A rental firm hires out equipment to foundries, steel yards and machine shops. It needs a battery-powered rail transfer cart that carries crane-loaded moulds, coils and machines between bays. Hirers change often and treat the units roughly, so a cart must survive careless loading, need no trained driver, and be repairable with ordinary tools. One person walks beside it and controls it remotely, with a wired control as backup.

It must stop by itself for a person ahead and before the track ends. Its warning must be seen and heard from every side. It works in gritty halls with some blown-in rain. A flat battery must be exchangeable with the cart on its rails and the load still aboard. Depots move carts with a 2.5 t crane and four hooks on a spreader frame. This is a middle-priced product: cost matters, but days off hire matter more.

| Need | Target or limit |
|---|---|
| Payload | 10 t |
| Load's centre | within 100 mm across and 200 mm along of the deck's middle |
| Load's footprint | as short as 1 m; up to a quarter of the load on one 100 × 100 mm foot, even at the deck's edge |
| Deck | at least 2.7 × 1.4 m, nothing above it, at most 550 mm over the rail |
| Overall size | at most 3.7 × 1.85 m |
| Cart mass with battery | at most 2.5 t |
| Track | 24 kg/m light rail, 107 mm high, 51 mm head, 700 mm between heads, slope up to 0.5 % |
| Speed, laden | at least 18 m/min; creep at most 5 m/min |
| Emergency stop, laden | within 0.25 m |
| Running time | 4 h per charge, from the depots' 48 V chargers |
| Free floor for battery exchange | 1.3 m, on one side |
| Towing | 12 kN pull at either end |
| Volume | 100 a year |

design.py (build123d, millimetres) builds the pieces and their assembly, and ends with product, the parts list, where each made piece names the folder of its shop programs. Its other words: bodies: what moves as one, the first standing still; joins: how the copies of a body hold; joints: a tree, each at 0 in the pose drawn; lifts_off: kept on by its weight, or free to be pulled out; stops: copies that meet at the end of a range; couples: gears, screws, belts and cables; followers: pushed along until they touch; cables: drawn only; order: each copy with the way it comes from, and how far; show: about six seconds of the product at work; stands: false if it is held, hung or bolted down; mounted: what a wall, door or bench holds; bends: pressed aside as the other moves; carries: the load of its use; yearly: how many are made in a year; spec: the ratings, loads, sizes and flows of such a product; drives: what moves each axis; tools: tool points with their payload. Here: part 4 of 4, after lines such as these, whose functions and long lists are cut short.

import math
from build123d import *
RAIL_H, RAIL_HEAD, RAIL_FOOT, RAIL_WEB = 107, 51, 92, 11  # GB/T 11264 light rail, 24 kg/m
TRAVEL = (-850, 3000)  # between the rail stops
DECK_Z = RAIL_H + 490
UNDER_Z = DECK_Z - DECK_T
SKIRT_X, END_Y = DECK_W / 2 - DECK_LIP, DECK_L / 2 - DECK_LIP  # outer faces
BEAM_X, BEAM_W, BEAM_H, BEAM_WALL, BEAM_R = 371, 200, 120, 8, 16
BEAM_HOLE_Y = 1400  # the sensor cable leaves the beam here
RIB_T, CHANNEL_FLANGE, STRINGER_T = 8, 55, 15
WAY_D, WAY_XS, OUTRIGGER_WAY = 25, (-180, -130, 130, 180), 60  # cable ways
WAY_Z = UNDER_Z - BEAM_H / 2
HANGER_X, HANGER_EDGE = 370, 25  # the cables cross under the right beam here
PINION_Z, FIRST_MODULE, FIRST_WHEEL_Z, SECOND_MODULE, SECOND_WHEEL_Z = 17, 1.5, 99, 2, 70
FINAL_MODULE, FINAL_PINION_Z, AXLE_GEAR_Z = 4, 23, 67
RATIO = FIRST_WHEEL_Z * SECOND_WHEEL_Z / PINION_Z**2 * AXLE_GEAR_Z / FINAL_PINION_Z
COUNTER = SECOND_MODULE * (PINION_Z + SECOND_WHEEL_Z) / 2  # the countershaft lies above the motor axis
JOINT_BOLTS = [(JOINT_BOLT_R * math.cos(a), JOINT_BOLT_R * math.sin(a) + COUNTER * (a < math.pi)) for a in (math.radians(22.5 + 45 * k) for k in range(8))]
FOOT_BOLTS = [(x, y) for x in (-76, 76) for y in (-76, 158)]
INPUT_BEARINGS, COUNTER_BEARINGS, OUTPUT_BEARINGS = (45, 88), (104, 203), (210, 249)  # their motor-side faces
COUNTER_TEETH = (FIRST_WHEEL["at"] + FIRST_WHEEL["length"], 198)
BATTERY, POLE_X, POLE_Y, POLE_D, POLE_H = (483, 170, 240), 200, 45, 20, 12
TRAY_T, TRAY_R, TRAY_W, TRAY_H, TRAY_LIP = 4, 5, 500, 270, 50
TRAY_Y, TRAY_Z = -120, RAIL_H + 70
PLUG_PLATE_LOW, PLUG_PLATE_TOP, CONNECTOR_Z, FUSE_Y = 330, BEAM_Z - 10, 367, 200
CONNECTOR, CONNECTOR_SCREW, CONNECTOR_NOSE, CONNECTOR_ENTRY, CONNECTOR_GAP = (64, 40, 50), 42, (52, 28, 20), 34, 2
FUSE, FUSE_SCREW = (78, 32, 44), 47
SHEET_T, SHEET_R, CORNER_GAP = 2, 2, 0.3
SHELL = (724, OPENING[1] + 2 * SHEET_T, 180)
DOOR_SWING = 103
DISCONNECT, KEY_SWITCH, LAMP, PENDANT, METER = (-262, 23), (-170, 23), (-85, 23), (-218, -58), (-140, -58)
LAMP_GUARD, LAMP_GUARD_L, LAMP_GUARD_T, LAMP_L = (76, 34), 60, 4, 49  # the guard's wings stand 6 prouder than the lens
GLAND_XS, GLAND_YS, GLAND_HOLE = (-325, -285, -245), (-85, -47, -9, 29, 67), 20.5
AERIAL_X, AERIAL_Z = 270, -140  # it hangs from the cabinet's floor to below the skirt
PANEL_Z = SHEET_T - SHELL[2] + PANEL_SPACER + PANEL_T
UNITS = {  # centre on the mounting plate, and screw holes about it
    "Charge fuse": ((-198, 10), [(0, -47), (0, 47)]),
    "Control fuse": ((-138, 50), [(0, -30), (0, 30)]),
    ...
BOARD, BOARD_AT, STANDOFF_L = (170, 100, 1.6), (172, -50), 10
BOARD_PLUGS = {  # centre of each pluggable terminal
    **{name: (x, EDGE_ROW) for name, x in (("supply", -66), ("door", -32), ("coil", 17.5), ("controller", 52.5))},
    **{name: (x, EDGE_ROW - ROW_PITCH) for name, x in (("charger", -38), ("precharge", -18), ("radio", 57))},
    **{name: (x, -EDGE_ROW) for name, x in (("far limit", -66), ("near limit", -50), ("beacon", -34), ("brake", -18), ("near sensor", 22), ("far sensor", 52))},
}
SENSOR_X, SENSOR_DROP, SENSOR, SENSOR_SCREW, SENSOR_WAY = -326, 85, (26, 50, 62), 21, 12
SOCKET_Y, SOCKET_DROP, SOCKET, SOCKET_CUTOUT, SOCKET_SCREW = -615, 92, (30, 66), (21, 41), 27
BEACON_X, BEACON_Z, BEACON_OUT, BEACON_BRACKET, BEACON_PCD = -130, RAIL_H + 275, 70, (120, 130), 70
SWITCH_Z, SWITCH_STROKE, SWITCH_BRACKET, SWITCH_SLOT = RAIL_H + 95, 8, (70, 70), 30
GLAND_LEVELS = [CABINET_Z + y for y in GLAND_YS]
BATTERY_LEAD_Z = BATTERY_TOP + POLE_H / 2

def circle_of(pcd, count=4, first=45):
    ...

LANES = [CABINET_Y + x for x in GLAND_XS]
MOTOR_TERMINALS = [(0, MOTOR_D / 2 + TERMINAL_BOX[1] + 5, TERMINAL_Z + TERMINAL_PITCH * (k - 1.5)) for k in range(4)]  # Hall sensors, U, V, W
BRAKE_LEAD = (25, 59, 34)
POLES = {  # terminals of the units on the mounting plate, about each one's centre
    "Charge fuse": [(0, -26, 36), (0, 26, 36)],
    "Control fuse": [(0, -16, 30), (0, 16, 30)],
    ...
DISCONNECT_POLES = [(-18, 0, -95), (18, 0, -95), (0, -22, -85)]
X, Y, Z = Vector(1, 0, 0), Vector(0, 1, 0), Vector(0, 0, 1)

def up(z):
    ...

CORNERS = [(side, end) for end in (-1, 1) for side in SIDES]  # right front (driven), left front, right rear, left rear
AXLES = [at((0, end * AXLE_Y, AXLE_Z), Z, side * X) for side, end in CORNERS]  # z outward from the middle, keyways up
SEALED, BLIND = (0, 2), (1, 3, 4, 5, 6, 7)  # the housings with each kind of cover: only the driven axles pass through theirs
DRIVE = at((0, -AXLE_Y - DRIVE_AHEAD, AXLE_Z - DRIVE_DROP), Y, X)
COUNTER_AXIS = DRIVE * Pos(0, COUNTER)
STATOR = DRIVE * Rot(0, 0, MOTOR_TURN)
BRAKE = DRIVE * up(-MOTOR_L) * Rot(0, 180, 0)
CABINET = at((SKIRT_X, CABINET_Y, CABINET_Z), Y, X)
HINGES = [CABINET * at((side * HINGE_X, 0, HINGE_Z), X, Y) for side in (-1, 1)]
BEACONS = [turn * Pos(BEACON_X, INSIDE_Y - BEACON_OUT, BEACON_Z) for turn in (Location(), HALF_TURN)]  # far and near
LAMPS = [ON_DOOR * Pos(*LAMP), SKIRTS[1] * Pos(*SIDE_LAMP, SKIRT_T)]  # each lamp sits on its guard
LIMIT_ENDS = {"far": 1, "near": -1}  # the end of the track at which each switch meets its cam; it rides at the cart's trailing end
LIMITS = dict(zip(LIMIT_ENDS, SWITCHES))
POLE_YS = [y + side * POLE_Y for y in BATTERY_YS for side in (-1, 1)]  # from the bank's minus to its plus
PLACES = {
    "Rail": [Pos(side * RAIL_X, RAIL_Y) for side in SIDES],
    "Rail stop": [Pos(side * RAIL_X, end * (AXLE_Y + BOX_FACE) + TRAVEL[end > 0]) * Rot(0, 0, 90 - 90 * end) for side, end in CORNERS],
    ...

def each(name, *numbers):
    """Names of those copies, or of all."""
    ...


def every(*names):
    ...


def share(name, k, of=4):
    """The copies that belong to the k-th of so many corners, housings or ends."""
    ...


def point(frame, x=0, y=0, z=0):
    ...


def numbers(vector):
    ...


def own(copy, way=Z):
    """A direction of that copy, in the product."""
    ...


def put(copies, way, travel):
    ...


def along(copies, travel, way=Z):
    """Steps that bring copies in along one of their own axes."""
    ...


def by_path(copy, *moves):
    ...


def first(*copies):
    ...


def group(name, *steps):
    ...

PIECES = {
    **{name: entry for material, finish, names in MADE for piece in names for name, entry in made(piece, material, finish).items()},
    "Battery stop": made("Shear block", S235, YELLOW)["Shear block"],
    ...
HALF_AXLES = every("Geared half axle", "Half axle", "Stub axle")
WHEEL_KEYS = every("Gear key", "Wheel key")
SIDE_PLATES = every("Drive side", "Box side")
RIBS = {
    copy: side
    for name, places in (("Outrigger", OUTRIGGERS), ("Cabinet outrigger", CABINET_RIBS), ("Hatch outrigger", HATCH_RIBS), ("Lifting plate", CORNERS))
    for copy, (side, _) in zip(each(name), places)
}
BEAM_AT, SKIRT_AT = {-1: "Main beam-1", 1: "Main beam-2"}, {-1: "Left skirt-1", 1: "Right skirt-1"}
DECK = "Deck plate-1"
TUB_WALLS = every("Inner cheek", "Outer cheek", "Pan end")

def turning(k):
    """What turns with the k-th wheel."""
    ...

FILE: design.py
MOVING = {
    "driven axle": [*turning(0), *turning(1), *every("Axle gear", "Axle coupling", "Coupling hub", "Coupling key", "Coupling screw")],
    "idle axle": turning(2),
    "left idle axle": turning(3),
    "output shaft": every("Output shaft", "Output bearing inner", "Output spacer", "Second wheel", "Second key", "Wheel circlip"),
    "countershaft": every("Countershaft", "Counter bearing inner", "Counter spacer", "First wheel", "First key"),
    "motor rotor": every("Input shaft", "Input bearing inner", "Motor rotor", "Motor key", "Brake rotor", "Brake key"),
    "control door": [
        *every("Control door", "Door strip", "Disconnect", "Disconnect knob", "Disconnect screw", "Key switch", "Pendant socket", "Charge meter", "Meter nut"),
        "Lamp-1", "Lamp guard-1", *each("Control nut", 1, 2, 3),
    ],
    "access door": every("Access door", "Latch body", "Latch nut"),
    "latch": every("Latch handle", "Latch cam"),
    **{f"{name} plunger": [plunger] for name, plunger in zip(LIMITS, each("Switch plunger"))},
}
TRACK = every("Rail", "Rail stop", "Track cam")
CART = [copy for copy in every(*PLACES) if copy not in TRACK and not any(copy in body for body in MOVING.values())]

WELDS = [  # MAG fillets, but for the butt weld of the deck strip and the studs, which are stud-welded
    ("Deck strip-1", DECK), ("Left skirt-1", "Deck strip-1"), ("Right skirt-1", DECK),
    *[(copy, DECK) for copy in [*every("Main beam", "Cross member", "Stringer", "End plate"), *RIBS]],
    *[(stringer, member) for k, stringer in enumerate(each("Stringer")) for member in each("Cross member", k + 1, k + 2)],
    *[(copy, beam) for copy in every("Cross member", "End plate") for beam in each("Main beam")],
    *[(copy, other[side]) for copy, side in RIBS.items() for other in (BEAM_AT, SKIRT_AT)],
    *[(plate, skirt) for plate in each("End plate") for skirt in SKIRT_AT.values()],
    *zip(each("Tow plate"), each("End plate")), *[(plate, DECK) for plate in each("Tow plate")], *zip(each("Tow lug"), each("Tow plate")),
    *[(gusset, other) for k in range(2) for gusset in share("Tow gusset", k, 2) for other in (f"End plate-{k + 1}", f"Cross member-{5 * k + 1}", DECK)],
    *[(pad, BEAM_AT[side]) for pad, (side, _) in zip(each("Box pad"), CORNERS)],
    *[(block, f"Box pad-{k + 1}") for k in range(4) for block in share("Shear block", k)],
    *[(runner, other) for runner in each("Runner") for other in (*BEAM_AT.values(), *SKIRT_AT.values())],
    *[(bracket, SKIRT_AT[-1]) for bracket in each("Roller bracket")],
    ("Lamp guard-1", "Control door-1"), ("Lamp guard-2", SKIRT_AT[-1]),
    ("Beacon bracket-1", "End plate-2"), ("Beacon bracket-2", "End plate-1"), ("Cable hanger-1", BEAM_AT[1]), ("Socket bracket-1", BEAM_AT[1]),
    *[(plate, other) for k in range(4) for plate in SIDE_PLATES[2 * k:2 * k + 2] for other in [*share("Box end", k), f"Box top-{k + 1}"]],
    ("Switch bracket-1", "Box end-4"), ("Switch bracket-2", "Box end-7"),
    *[("Box partition-1", other) for other in (*share("Box end", 0), "Box top-1")], *zip(each("Pan lug"), share("Box end", 0)),
    *[(wall, "Gear pan-1") for wall in TUB_WALLS], *[(end, cheek) for end in each("Pan end") for cheek in every("Inner cheek", "Outer cheek")],  # continuous, and leak-tested
    *[(stop, "Battery tray-1") for stop in each("Battery stop")],
    *[(arm, other) for arm in each("Tray arm") for other in every("Battery tray", "Battery hatch", "Plug plate")],
    *[(half, "Cabinet shell-1") for half in each("Seal frame")],
    ("Cabinet frame-1", "Cabinet shell-1"), ("Door strip-1", "Control door-1"),
    *[(stud, "Cabinet frame-1") for stud in each("Weld stud")],
]
PRESSED = [
    *zip(each("Wheel"), HALF_AXLES), ("Axle gear-1", HALF_AXLES[0]),
    *[(ring, axle) for k, axle in enumerate(HALF_AXLES) for ring in share("Wheel bearing inner", k)],
    *zip(each("Axle seal"), each("Bearing housing")), *zip(each("Cover seal"), each("Seal cover")),
    *[(copy, "Input shaft-1") for copy in each("Input bearing inner")],
    *[(copy, "Countershaft-1") for copy in every("Counter bearing inner", "First wheel")],
    *[(copy, "Output shaft-1") for copy in every("Output bearing inner", "Second wheel")],
    ("Input seal-1", "Motor bell-1"), *[(copy, "Gear case-1") for copy in every("Output seal", "Case dowel")],
    *[(boot, battery) for k, battery in enumerate(each("Battery")) for boot in share("Pole boot", k)], ("Socket cap-1", "Charging socket-1"),
]
SNAPPED = [
    *[(ring, axle) for k, axle in enumerate(HALF_AXLES) for ring in share("Axle circlip", k)],
    ("Wheel circlip-1", "Output shaft-1"), ("Input circlip-1", "Motor bell-1"), ("Output circlip-1", "Gear case-1"),
]
CLAMPED = [(stop, f"Rail-{k % 2 + 1}") for k, stop in enumerate(each("Rail stop"))]
RESTING = list(zip(each("Battery"), each("Battery mat")))  # each in its pocket, under a clamp
GLUED = [
    *[("Door foam-1", other) for other in every("Seal frame", "Mullion")], *[(mat, "Battery tray-1") for mat in each("Battery mat")], ("Sign plate-1", "Right skirt-1"),
    *[("Pan gasket-1", wall) for wall in TUB_WALLS],
]
GUARD_HOLDERS = each("Seal cover bolt")[::2]  # the top and bottom bolt of each cover


# ---------------------------------------------------------------- order of assembly
def rings(name, number):
    return [f"{name} inner-{number}", f"{name} outer-{number}"]


def wheel_box(k):
    """One welded box with its wheel, half axle and bearings."""
    out, axle = own(HALF_AXLES[k]), HALF_AXLES[k]
    pressing = [first(axle), put(WHEEL_KEYS[k], Z, 20), put(f"Wheel-{k + 1}", -out, 420), *[put("Axle gear-1", -out, 320)] * (k == 0)]
    steps = [
        first(f"Box top-{k + 1}"), put(SIDE_PLATES[2 * k:2 * k + 2], -Z, 100), put(share("Box end", k), -Z, 300),
        *[put(f"Switch bracket-{k // 2 + 1}", -CORNERS[k][1] * Y, 50)] * (k % 2), *[put("Box partition-1", -Z, 320), put(each("Pan lug"), -Z, 50)] * (k == 0),
        group(f"wheel {k + 1}", *pressing), put(f"@wheel {k + 1}", -Z, 320),
    ]
    for n, way in ((2 * k + 1, -out), (2 * k + 2, out)):
        steps += [
            group(f"housing {n}", first(f"Bearing housing-{n}"), put(f"Axle seal-{n}", -way, 30)), put(f"@housing {n}", way, 270),
            put(share("Housing screw", n - 1, 8), way, 60), put(rings("Wheel bearing", n), way, 250), put(f"Axle circlip-{n}", way, 220),
        ]
    steps.append(put(f"Locating ring-{k + 1}", out, 30))
    for n, way in ((2 * k, -out), (2 * k + 1, out)):
        if n in SEALED:
            steps += [
                group(f"cover {k + 1}", first(f"Seal cover-{k + 1}"), put(f"Cover seal-{k + 1}", way, 30)), put(f"@cover {k + 1}", way, 130),
                put([bolt for bolt in share("Seal cover bolt", k, 2) if bolt not in GUARD_HOLDERS], way, 50), put(f"Coupling key-{k + 1}", Z, 20),
            ]
        else:
            steps += [put(share(name, BLIND.index(n), len(BLIND)), way, 50) for name in ("Blind cover", "Blind cover bolt")]
    return steps + along(share("Grease nipple", k), 20)


def hung(k):
    """A door's rod and washers."""
    return [put(f"Hinge rod-{k + 1}", Z, 260), put(f"Hinge washer-{2 * k + 1}", -Z, 10), put(f"Hinge washer-{2 * k + 2}", Z, 10)]


def rollers(*copies):
    return [*along(each("Track roller", *copies), 40), *along(each("Roller washer", *copies), 20), *along(each("Roller nut", *copies), 20)]


FRAME_STEPS = [
    first(DECK), put("Deck strip-1", -X, 50), put(each("Main beam"), -Z, 150),
    *[step for k in range(3) for step in (  # from the middle outward: each cross member slides over the tongue of its stringer
        put(each("Stringer", *{3 - k, 3 + k}), -Z, 150),
        *[by_path(f"Cross member-{n}", way * 60 * Y, -150 * Z) for n, way in ((3 - k, -1), (4 + k, 1))],
    )],
    put(list(RIBS), -Z, 250), put(every("Cable hanger", "Socket bracket", "Runner"), -Z, 250),
    *along(each("End plate"), 50), *along(every("Right skirt", "Left skirt"), 50), put(each("Box pad"), -Z, 250), put(each("Shear block"), -Z, 250),
    *along(each("Tow plate"), 50), *along(each("Tow lug"), 50, Y), put(each("Tow gusset"), -Z, 250), put(each("Beacon bracket"), -Z, 150), put("Lamp guard-2", -X, 30),
    put(each("Roller bracket"), -Z, 150),
]
REDUCER_STEPS = [
    first("Gear case-1"), put(each("Case dowel"), -X, 30), put("Output seal-1", X, 30), put("Output shaft-1", X, 170),
    put(rings("Output bearing", 2), -X, 160), put("Output spacer-1", -X, 140), put(rings("Output bearing", 1), -X, 120), put("Output circlip-1", -X, 100),
    by_path("Second key-1", own("Second key-1") * 10, -110 * X),
    group("counter", first("Countershaft-1"), *along(["First key-1"], 20), put(rings("Counter bearing", 2), X, 30)), put("@counter", -X, 120),
    put("Second wheel-1", -X, 120), put("Wheel circlip-1", -X, 70), put("First wheel-1", -X, 70), put("Counter spacer-1", -X, 40), put(rings("Counter bearing", 1), -X, 30),
    put("Drift plug-1", X, 30), put("Case gasket-1", -X, 30),
    group("input", first("Input shaft-1"), put(rings("Input bearing", 1), -X, 70), put(rings("Input bearing", 2), X, 80)),
    group("bell", first("Motor bell-1"), put("Input seal-1", X, 30), put("@input", -X, 170), put("Input circlip-1", -X, 60)),
    put("@bell", -X, 70),
    *[by_path(bolt, -30 * X, Vector(0, x, y - COUNTER / 2).normalized() * 80) for bolt, (x, y) in zip(each("Case bolt"), JOINT_BOLTS)],
    *along(every("Oil plug", "Breather"), 30),
    group("motor", first("Motor stator-1", "Motor rotor-1"), *along(every("Motor key", "Brake key"), 15)),
    put("@motor", -X, 70), put(each("Motor screw"), -X, 220), put(["Brake body-1", "Brake rotor-1"], -X, 50), put(each("Brake screw"), -X, 70),
]
CABINET_STEPS = [
    first("Cabinet shell-1"), put(each("Seal frame"), X, 60), put("Cabinet frame-1", X, 30), put(each("Weld stud"), -X, 30), put(each("Plate bolt"), -X, 40),
    put(each("Gland"), -X, 30), put(each("Gland nut")[:-1], X, 220), put("Aerial socket-1", -Z, 30), by_path(each("Gland nut")[-1], 40 * Z, 200 * X),
    put(each("Plate spacer"), X, 220),
    group(
        "plate", first("Mounting plate-1"), put(every(*UNITS, "Standoff"), X, 30), put(each("Unit screw"), X, 80),
        put("Relay board-1", X, 60), put(each("Board screw"), X, 60),
    ),
    put("@plate", X, 220), put(share("Stud nut", 1, 2), X, 220),
    group(
        "controls", first("Control door-1"), put("Door strip-1", -X, 20), put("Lamp guard-1", X, 30), put("Disconnect-1", -X, 40), put(each("Disconnect screw"), X, 30), put("Disconnect knob-1", X, 30),
        put([*every("Key switch", "Pendant socket", "Charge meter"), "Lamp-1"], X, 60), put([*each("Control nut", 1, 2, 3), *each("Meter nut")], -X, 60),
        *hung(0),
    ),
    group("access", first("Access door-1"), put(["Latch body-1", "Latch handle-1"], X, 60), put("Latch nut-1", -X, 50), put("Latch cam-1", -X, 20), *hung(1)),
    group("mullion", first("Mullion-1"), put("Door foam-1", X, 20)),
    group("doors", first("@controls"), put("@mullion", -X, 100), put("@access", Y, 60)), put("@doors", X, 120), *along(each("Post screw"), 20),
]
DRAWER_STEPS = [
    first("Battery tray-1"), put(each("Battery stop"), Z, 300), put("Tray arm-1", -Y, 30), put("Tray arm-2", Y, 30), put("Battery hatch-1", -X, 30), put("Plug plate-1", Z, 150),
    *rollers(1, 2, 3, 4), *along(each("Grommet")[-2:], 20, -Z),
    put(every("Fuse", "Battery plug"), X, 30), put([*each("Fuse screw"), *share("Connector screw", 0, 2)], X, 80), put(each("Battery mat"), Z, 300),
    *[put(battery, Z, 300) for battery in each("Battery")], put(each("Battery clamp"), Z, 50), put(each("Tie rod"), Z, 300), *along(each("Tie nut"), 30),
    put(each("Pole boot"), Z, 50),
]
CART_STEPS = [
    *FRAME_STEPS, *rollers(5, 6), put("Sign plate-1", X, 30), *along(each("Grommet")[:-2], 20, -Z), put("Battery socket-1", -X, 30), put(share("Connector screw", 1, 2), -X, 80),
    *[step for k in range(2) for step in (
        put([f"Sensor-{k + 1}", f"Sensor lens-{k + 1}"], own(f"Sensor-{k + 1}"), 50), *along(share("Sensor screw", k, 2), 80),
    )],
    *along(each("Sensor hood"), 90), *along(each("Hood screw"), 30), put(["Charging socket-1", "Socket cap-1"], X, 70), put(each("Socket screw"), X, 30),
    put(every("Beacon", "Beacon dome"), -Z, 100), *[by_path(screw, 30 * Z, own(screw, -150 * Y), -300 * Z) for screw in each("Beacon screw")],
    put("Lamp-2", -X, 60), put("Control nut-4", X, 60),
    group("cabinet", *CABINET_STEPS), put("@cabinet", X, 330), put(share("Stud nut", 0, 2), -X, 20), put("Aerial-1", -Z, 30),
    group("reducer", *REDUCER_STEPS),
    *[group(f"box {k + 1}", *wheel_box(k)) for k in range(4)],
    group(
        "driven wheelset", first("@box 1"), put("@reducer", -X, 330),
        *[by_path(bolt, -48 * X, math.copysign(120, y) * Z) for bolt, (_, y) in zip(each("Foot bolt"), FOOT_BOLTS)],
        put(every("Axle coupling", "Coupling hub"), -X, 480), put("@box 2", -X, 120), put(each("Coupling screw"), Z, 30),
        *along(each("Axle guard"), 250, -Z), *along(GUARD_HOLDERS, 50), *along(each("Grease nipple")[-1:], 20),
        group("pan", first("Gear pan-1"), put(every("Inner cheek", "Outer cheek"), Z, 50), put(each("Pan end"), Z, 120), put("Pan gasket-1", Z, 100)),
        put("@pan", -Z, 200), put(each("Pan bolt"), -Z, 30),
    ),
    put(each("Shim"), -Z, 200), *[put(part, -Z, 300) for part in ("@driven wheelset", "@box 3", "@box 4")], put(each("Box washer"), -Z, 400), put(each("Box bolt"), -Z, 400),
    *[put([f"Limit switch-{k + 1}", f"Switch plunger-{k + 1}"], -Z, 100) for k in range(2)], *along(each("Switch screw"), 50), *along(each("Switch nut"), 20),
]
ORDER = [
    first(*each("Rail")), *along(each("Rail stop"), 320, Y), put(each("Track cam"), Z, 150),
    group("cart", *CART_STEPS), put("@cart", Z, 200),
    group("drawer", *DRAWER_STEPS), put("@drawer", -X, 1600), put(each("Hatch washer"), -X, 30), put(each("Hatch bolt"), -X, 30),
    *[by_path(stop, 30 * own(stop), -200 * Z, 600 * X) for stop in each("Drawer stop")],
]


# ---------------------------------------------------------------- cables
def cable(d, finish, *runs):
    """A cable through the corners of (body, points) runs, each corner bent to 3.2 diameters."""
    bodies, corners = zip(*[(body, Vector(p)) for body, points in runs for p in points])
    ways = [(b - a).normalized() for a, b in zip(corners, corners[1:])]
    through = [(bodies[0], corners[0], ways[0])]
    for body, corner, before, after in zip(bodies[1:], corners[1:], ways, ways[1:]):
        cut = 3.2 * d * math.tan(math.radians(before.get_angle(after)) / 2)
        through += [(body, corner - before * cut, before), (body, corner + after * cut, after)]
    through.append((bodies[-1], corners[-1], ways[-1]))
    return {"d": d, "finish": finish, "through": [[body, numbers(p), numbers(way)] for body, p, way in through]}


def inside(*points):
    """Points of the cabinet, in the product."""
    return [point(CABINET, *p) for p in points]


def fixed(*points):
    return "cart", inside(*points)


def swung(*points):
    return "control door", inside(*points)


def pole(name, k, z=None):
    """A terminal on the mounting plate, or the point at that depth over it."""
    (cx, cy), (x, y, top) = UNITS[name][0], POLES[name][k]
    return cx + x, cy + y, PANEL_Z + top - 3 if z is None else z


def plug(name, z=PANEL_Z + STANDOFF_L + BOARD[2] + 8):
    return BOARD_AT[0] + BOARD_PLUGS[name][0], BOARD_AT[1] + BOARD_PLUGS[name][1], z


def behind(device, z=SHEET_T - 43):
    return *device, z


def switch_pole(k, dy=0, z=-87):
    return DISCONNECT[0] + DISCONNECT_POLES[k][0], DISCONNECT[1] + DISCONNECT_POLES[k][1] + dy, z


def gland(column, row, z):
    return GLAND_XS[column], GLAND_YS[row], z


def lead(d, finish, place, indoors, outdoors):
    """A cable from its terminal in the cabinet, through a gland and along the underside of the deck."""
    return cable(d, finish, ("cart", [*inside(*indoors, gland(*place, indoors[-1][2])), *outdoors]))


def shared(way, count):
    """The x and z of so many cables in one grommet."""
    return [(way + x, WAY_Z + z) for x, z in circle_of(9, count, 90)]


def riser(place, way, end):
    """From a gland, under the beam, and up to a cable way toward that end of the cart."""
    (x, level), (_, y, z) = way, point(CABINET, *gland(*place, 0))
    return (x, y, z), (x, LANES[1] + 100 * end, level)


def field(name, level, place, way, end, route, *to):
    """A control cable from its plug on the board."""
    z = PANEL_Z + 17 + 7 * level
    indoors = [plug(name), plug(name, z + 38), (75 - 3 * level, -104, z + 38), (25 - 3 * level, -104, z), (-205, -104, z)]
    return lead(6, SIGNAL, place, indoors, [*riser(place, way, end), *route(*way, *to)])


def to_sensor(way, level, end):
    x, y = -end * SENSOR_X, end * BEAM_HOLE_Y
    return (way, y, level), (x, y, level), (x, y + end * 50, UNDER_Z - SENSOR_DROP), (x, end * (END_Y + 2), UNDER_Z - SENSOR_DROP)


def to_switch(way, level, switch):
    x, y, z = switch.position
    return (way, y, level), (way, y, z + 130), (x, y, z + 130), (x, y, z + 23)


def to_beacon(way, level, beacon):
    y = beacon.position.Y + level - WAY_Z  # two cables share the far beacon's entry
    return (way, y, level), (way, y, BEACON_Z - 2)


def to_lamp(way, level, side):
    """Down between the cross members, and under the left beam to the lamp on the skirt."""
    back = point(LAMPS[1], side * 4.5, 0, LAMP_GUARD_T + 2 - LAMP_L)
    return (way, back.Y, level), (way, back.Y, back.Z), back


def to_brake(way, level):
    entry = point(BRAKE, *BRAKE_LEAD)
    return (way, -1180, level), (way, -1180, 450), entry + 90 * Z, entry - 2 * Z


def to_motor(way, level, k):
    """Down behind the first cross member, and over the axle guard."""
    x, y, z = MOTOR_TERMINALS[k]
    turn = point(STATOR, x, y + 150, z)
    return (way, turn.Y, level), turn, point(STATOR, x, y - 2, z)


def phase(k, way):
    """From the controller, along the cabinet's roof to its gland."""
    start, z, place = pole("Controller", 2 + k), -136 + 10 * k, (k, 3)
    indoors = [start, (start[0], 106, -104), (-110, 106, z), (GLAND_XS[k], 106, z)]
    return lead(7, POWER, place, indoors, [*riser(place, way, -1), *to_motor(*way, k + 1)])


def to_socket(d, finish, column, indoors, pin):
    """Through the outriggers' grommets to a contact of the charging socket."""
    (x, level), y = shared(BEAM_X + BEAM_W / 2 + OUTRIGGER_WAY, 3)[column], LANES[column]
    contact = point(PLACES["Charging socket"][0], 0, pin, -46)
    return lead(d, finish, (column, 4), indoors, [(x, y, GLAND_LEVELS[4]), (x, y - 90, level), (x, SOCKET_Y, level), contact - 90 * X, contact])


def from_pole(y, entry):
    """From an end pole, through the plug plate and along it."""
    return ("cart", [(POLE_X, y, BATTERY_LEAD_Z), (LEAD_X, y, BATTERY_LEAD_Z), (LEAD_X, y, CONNECTOR_Z), on_plate(entry)])


def on_plate(y):
    return LEAD_X, TRAY_Y + y, CONNECTOR_Z


def over(start, end, z):
    """Straight across at that depth, from one terminal to another."""
    return start, (*start[:2], z), (*end[:2], z), end


RED, POWER, SIGNAL = "red rubber", "black rubber", "grey rubber"
LEAD_X, FEED_X = TRAY_W / 2 + RIB_T + CONNECTOR_ENTRY, HANGER_X - CONNECTOR_ENTRY
PLUG_SIDE, FUSE_SIDE = CONNECTOR[0] / 2 - 2, FUSE[0] / 2 - 2
PLUS_FEED = [(FEED_X, TRAY_Y + PLUG_SIDE, CONNECTOR_Z - 9), (FEED_X, LANES[0], GLAND_LEVELS[1])]
MINUS_FEED = [(FEED_X, LANES[0], GLAND_LEVELS[2]), (FEED_X, LANES[0] - 80, CONNECTOR_Z + 9), (FEED_X, TRAY_Y + PLUG_SIDE, CONNECTOR_Z + 9)]
DOOR_LOOP = [gland(0, 1, -143), (-344, -106, -143), (-344, -106, -84)]  # the plus lead's slack for the control door's whole swing
MINUS, HALL = pole("Controller", 1), pole("Controller", 6)
NEAR_WAYS, FAR_WAYS = shared(WAY_XS[0], 4), [(x, WAY_Z) for x in WAY_XS]
BEACON_WAYS = shared(WAY_XS[1], 2)

CABLES = [
    # battery, 16 mm2
    *[cable(9, POWER, ("cart", [(POLE_X, y, BATTERY_LEAD_Z) for y in POLE_YS[k:k + 2]])) for k in (1, 3, 5)],
    cable(9, RED, from_pole(POLE_YS[-1], FUSE_Y + FUSE_SIDE)),
    cable(9, RED, ("cart", [on_plate(FUSE_Y - FUSE_SIDE), on_plate(PLUG_SIDE)])),
    cable(9, POWER, from_pole(POLE_YS[0], -PLUG_SIDE)),
    cable(9, RED, ("cart", PLUS_FEED), fixed(*DOOR_LOOP), swung((-344, 82, -87), switch_pole(0, 59), switch_pole(0))),
    cable(9, RED, fixed(pole("Contactor", 0), (-165, -88, -85), (-348, -88, -70)), swung((-348, 94, -70), switch_pole(1, 71), switch_pole(1))),
    cable(9, RED, fixed(pole("Contactor", 1), pole("Controller", 0))),
    lead(9, POWER, (0, 2), [MINUS, (MINUS[0], 94, -104), (GLAND_XS[0], 94, -104)], MINUS_FEED),
    # motor: three phases of 10 mm2, and the Hall sensors
    *[phase(k, way) for k, way in enumerate(shared(WAY_XS[1], 3))],
    lead(6, SIGNAL, (1, 2), [HALL, (HALL[0], -104, HALL[2]), (-205, -104, HALL[2])], [*riser((1, 2), NEAR_WAYS[3], -1), *to_motor(*NEAR_WAYS[3], 0)]),
    # charging, 10 mm2, and the pilot
    cable(7, RED, fixed(pole("Contactor", 0), pole("Charge fuse", 0, pole("Contactor", 0)[2]), pole("Charge fuse", 0))),
    to_socket(7, RED, 2, [pole("Charge fuse", 1), (pole("Charge fuse", 1)[0], GLAND_YS[4], pole("Charge fuse", 1)[2])], 8),
    to_socket(7, POWER, 1, [MINUS, (MINUS[0] - 20, 84, -104), (-130, 84, -146), (-240, 84, -146)], -8),
    to_socket(6, SIGNAL, 0, [plug("charger"), plug("charger", -100), (plug("charger")[0], 95, -100), (plug("charger")[0] - 60, 108, -150), (GLAND_XS[0], 108, -150)], 15),
    # limit switches, sensors, brake and beacon
    field("near limit", 0, (2, 0), FAR_WAYS[0], 1, to_switch, LIMITS["near"]),
    field("far limit", 1, (1, 0), NEAR_WAYS[2], -1, to_switch, LIMITS["far"]),
    field("near sensor", 4, (1, 1), NEAR_WAYS[1], -1, to_sensor, LIMIT_ENDS["near"]),
    field("far sensor", 5, (2, 2), FAR_WAYS[3], 1, to_sensor, LIMIT_ENDS["far"]),
    field("brake", 2, (0, 0), NEAR_WAYS[0], -1, to_brake),
    field("beacon", 3, (2, 1), BEACON_WAYS[0], 1, to_beacon, BEACONS[0]),
    # from each beacon to the lamp on the left skirt
    *[cable(6, SIGNAL, ("cart", [*to_beacon(*way, beacon)[::-1], *to_lamp(*way, side)])) for way, beacon, side in zip((BEACON_WAYS[1], FAR_WAYS[2]), BEACONS, (-1, 1))],
    # on the control door, and its three looms along the hinge
    cable(4, RED, fixed(pole("Control fuse", 1), pole("Control fuse", 1, -92), (-297, -30, -92), (-297, -30, -62)), swung((-297, 70, -62), (KEY_SWITCH[0], 70, -62), behind(KEY_SWITCH, -62), behind(KEY_SWITCH))),
    cable(4, RED, swung(*over(behind(KEY_SWITCH), behind(METER), -62))),
    cable(4, SIGNAL, swung(switch_pole(2, 0, -80), switch_pole(2, -30, -80), behind(PENDANT, -72), behind(PENDANT))),
    cable(4, SIGNAL, swung(*over(behind(LAMP), behind(PENDANT), -70))),
    cable(7, SIGNAL, swung(behind(PENDANT), behind(PENDANT, -70), (-308, PENDANT[1], -55)), fixed((-308, 92, -55), (plug("door")[0], 92, -55), plug("door", -75), plug("door"))),
    cable(5, SIGNAL, swung(behind(METER), (METER[0], -76, -62), (-320, -76, -58)), fixed((-320, 104, -50), (pole("Converter", 0)[0], 104, -50), pole("Converter", 0, -85), pole("Converter", 0))),
    # on the mounting plate
    cable(4, RED, fixed(*over(pole("Contactor", 0), pole("Control fuse", 0), -78))),
    cable(4, POWER, fixed(*over(MINUS, pole("Converter", 0), -84))),
    cable(5, SIGNAL, fixed(*over(pole("Converter", 1), plug("supply"), -95))),
    cable(6, SIGNAL, fixed(*over(pole("Contactor", 2), plug("coil"), -60))),
    cable(7, SIGNAL, fixed(*over(pole("Controller", 5), plug("controller"), -68))),
    cable(3, RED, fixed(pole("Control fuse", 1), pole("Control fuse", 1, -88), (-100, 10, -88), (60, 10, -88), plug("precharge", -88), plug("precharge"))),
    cable(3, RED, fixed(*over(plug("precharge"), pole("Precharge resistor", 0), -116))),

    cable(3, RED, fixed(*over(pole("Precharge resistor", 1), pole("Controller", 0), -76))),
    cable(6, SIGNAL, fixed(*over(pole("Receiver", 0), plug("radio"), -85))),
    cable(4, POWER, fixed((AERIAL_X, 7 - SHELL[1] / 2, AERIAL_Z), (AERIAL_X, -60, AERIAL_Z), (AERIAL_X, -60, -75), pole("Receiver", 1, -75), pole("Receiver", 1))),
]


def hinge(name, frame, axis, on="cart", **words):
    return {"name": name, "type": "hinge", "on": on, "moves": name, "at": numbers(frame.position), "axis": numbers(axis), **words}


MOTOR_TORQUE, MOTOR_RPM, EFFICIENCY, CURRENT_LIMIT = 9.55, 1500, 0.92, 1.5
AXLE_TORQUE = MOTOR_TORQUE * RATIO * EFFICIENCY
PAYLOAD = 10000

product = {
    "name": "10 t battery rail transfer cart",
    "yearly": 100,
    "pieces": PIECES,
    "bodies": {"track": TRACK, "cart": CART, **MOVING},
    "joins": [[a, b, kind] for kind, pairs in (("weld", WELDS), ("press", PRESSED), ("snap", SNAPPED), ("clamp", CLAMPED), ("glue", GLUED), ("rests", RESTING)) for a, b in pairs],
    "joints": [
        # The cart rolls on its wheels, and their flanges guide it with 5 mm of play a side
        {"name": "travel", "type": "slide", "on": "track", "moves": "cart", "at": [0, 0, RAIL_H], "axis": [0, 1, 0], "range": list(TRAVEL), "lifts_off": True},
        hinge("driven axle", AXLES[0], X),
        hinge("idle axle", AXLES[2], X),
        hinge("left idle axle", AXLES[3], X),
        hinge("output shaft", DRIVE * up(OUTPUT_BEARINGS[1]), X),
        hinge("countershaft", COUNTER_AXIS * up(COUNTER_TEETH[0]), X),
        hinge("motor rotor", DRIVE, X),
        hinge("latch", PLACES["Latch body"][0], X, on="access door", range=[0, 90], holds_by=["Latch body-1", "Latch handle-1"]),
        hinge("access door", HINGES[1], Z, range=[0, DOOR_SWING], after={"latch": 90}),
        hinge("control door", HINGES[0], -Z, range=[0, DOOR_SWING], after={"latch": 90, "access door": 90}),
        *[{"name": f"{name} plunger", "type": "slide", "on": "cart", "moves": f"{name} plunger", "at": numbers(switch.position), "axis": [0, 0, 1], "range": [0, SWITCH_STROKE]} for name, switch in LIMITS.items()],
    ],
    "stops": [
        {"joint": "travel", "at": TRAVEL[0], "between": ["Box end-1", "Rail stop-1"]},
        {"joint": "travel", "at": TRAVEL[1], "between": ["Box end-6", "Rail stop-3"]},
        {"joint": "access door", "at": 0, "between": ["Access door-1", "Door strip-1"]},  # the strip, in turn, lies on the door foam
    ],
    "couples": [
        {"follows": "driven axle", "drive": "travel", "friction": True, "between": ["Wheel-1", "Rail-1"]},
        {"follows": "idle axle", "drive": "travel", "friction": True, "between": ["Wheel-3", "Rail-1"]},
        {"follows": "left idle axle", "drive": "travel", "friction": True, "between": ["Wheel-4", "Rail-2"]},
        {"follows": "output shaft", "drive": "driven axle", "ratio": -AXLE_GEAR_Z / FINAL_PINION_Z, "between": ["Output shaft-1", "Axle gear-1"]},
        {"follows": "countershaft", "drive": "output shaft", "ratio": -SECOND_WHEEL_Z / PINION_Z, "between": ["Countershaft-1", "Second wheel-1"]},
        {"follows": "motor rotor", "drive": "countershaft", "ratio": -FIRST_WHEEL_Z / PINION_Z, "between": ["Input shaft-1", "First wheel-1"]},
    ],
    "followers": [{"joint": f"{name} plunger", "between": [f"Switch plunger-{k + 1}", f"Track cam-{k + 1}"], "toward": -1} for k, name in enumerate(LIMITS)],
    "bends": [["Door foam-1", door] for door in every("Control door", "Access door")],  # a door's heel wipes 2 deeper over the foam as it swings
    "drives": [{
        "joint": "driven axle", "by": ["Motor stator-1", "Motor rotor-1"], "rated": round(AXLE_TORQUE), "peak": round(AXLE_TORQUE * CURRENT_LIMIT),
        "speed": round(6 * MOTOR_RPM / RATIO), "brake": True,
    }],
    "tools": [{"on": DECK, "at": [0, 0, DECK_Z], "payload_kg": PAYLOAD}],
    "carries": [{"on": [DECK], "newtons": 9.81 * PAYLOAD}],
    # 48 V, 40 A rated and 60 A peak: four batteries in series > 80 A fuse on the drawer > plug and socket > mushroom disconnect > contactor > controller, in 16 mm2.
    # Motor: three phases of 10 mm2 and a cable for its Hall sensors, from the controller.
    # 48 V, 25 A: charging socket > 35 A fuse > disconnect > batteries, in 10 mm2; the mushroom makes the socket dead too.
    # 48 V, 2 A: disconnect > 5 A fuse > key switch > charge meter and converter, in 1.5 mm2.
    # 48 V, 1.1 A: 5 A fuse > K4 on the relay board > 47 ohm precharge resistor > controller's plus, in 1.5 mm2; its 5 mF reach 95 % in 0.7 s.
    # 24 V, 5 A: converter > relay board, which has a plug and a cable for each of these:
    #   stop loop: charging socket's pilot > mushroom's contact > either the pendant's stop button, or the socket's cap and the receiver's stop relay,
    #     which also opens when the link is lost; the loop feeds the controller's logic, the contactor and the brake;
    #   contactor (0.4 A): while it is open, its auxiliary contact pulls K4 in; the controller closes it by K5 at 95 %, and doesn't start if it finds it welded;
    #   brake (1.25 A): the controller lifts it by K3; K3 and K5 cut their coils off from all else, and a 33 V suppressor across each lets it drop at once;
    #   radio receiver and pendant socket: forward (+y), reverse and fast;
    #   forward passes the far sensor and the far limit switch, reverse the near pair, so the cart can always back away; K1 and K2 lock each other's signal out;
    #   controller: 4 or 20 m/min, with ramps of 1 s; it lifts the brake to start and drops it at rest, and the beacons and lamps (0.7 A) go with it;
    #   the far beacon passes the supply on to the left lamp, and that to the near beacon.
    "cables": CABLES,
    "order": ORDER,
    "show": [{"light": True, "seconds": 0.3}, {"move": {"travel": 1950}, "seconds": 6, "steady": True}],
    "stands": False,
    "mounted": every("Rail", "Track cam"),
    "spec": {
        "grams": 2710000, "volts": 48, "watts": 1500, "run_hours": 4,
        "loads": [{"on": "Tow lug-1", "newtons": 12000, "way": [0, -1, 0]}, {"joint": "driven axle", "newton_metres": round(AXLE_TORQUE * CURRENT_LIMIT)}],
    },
}
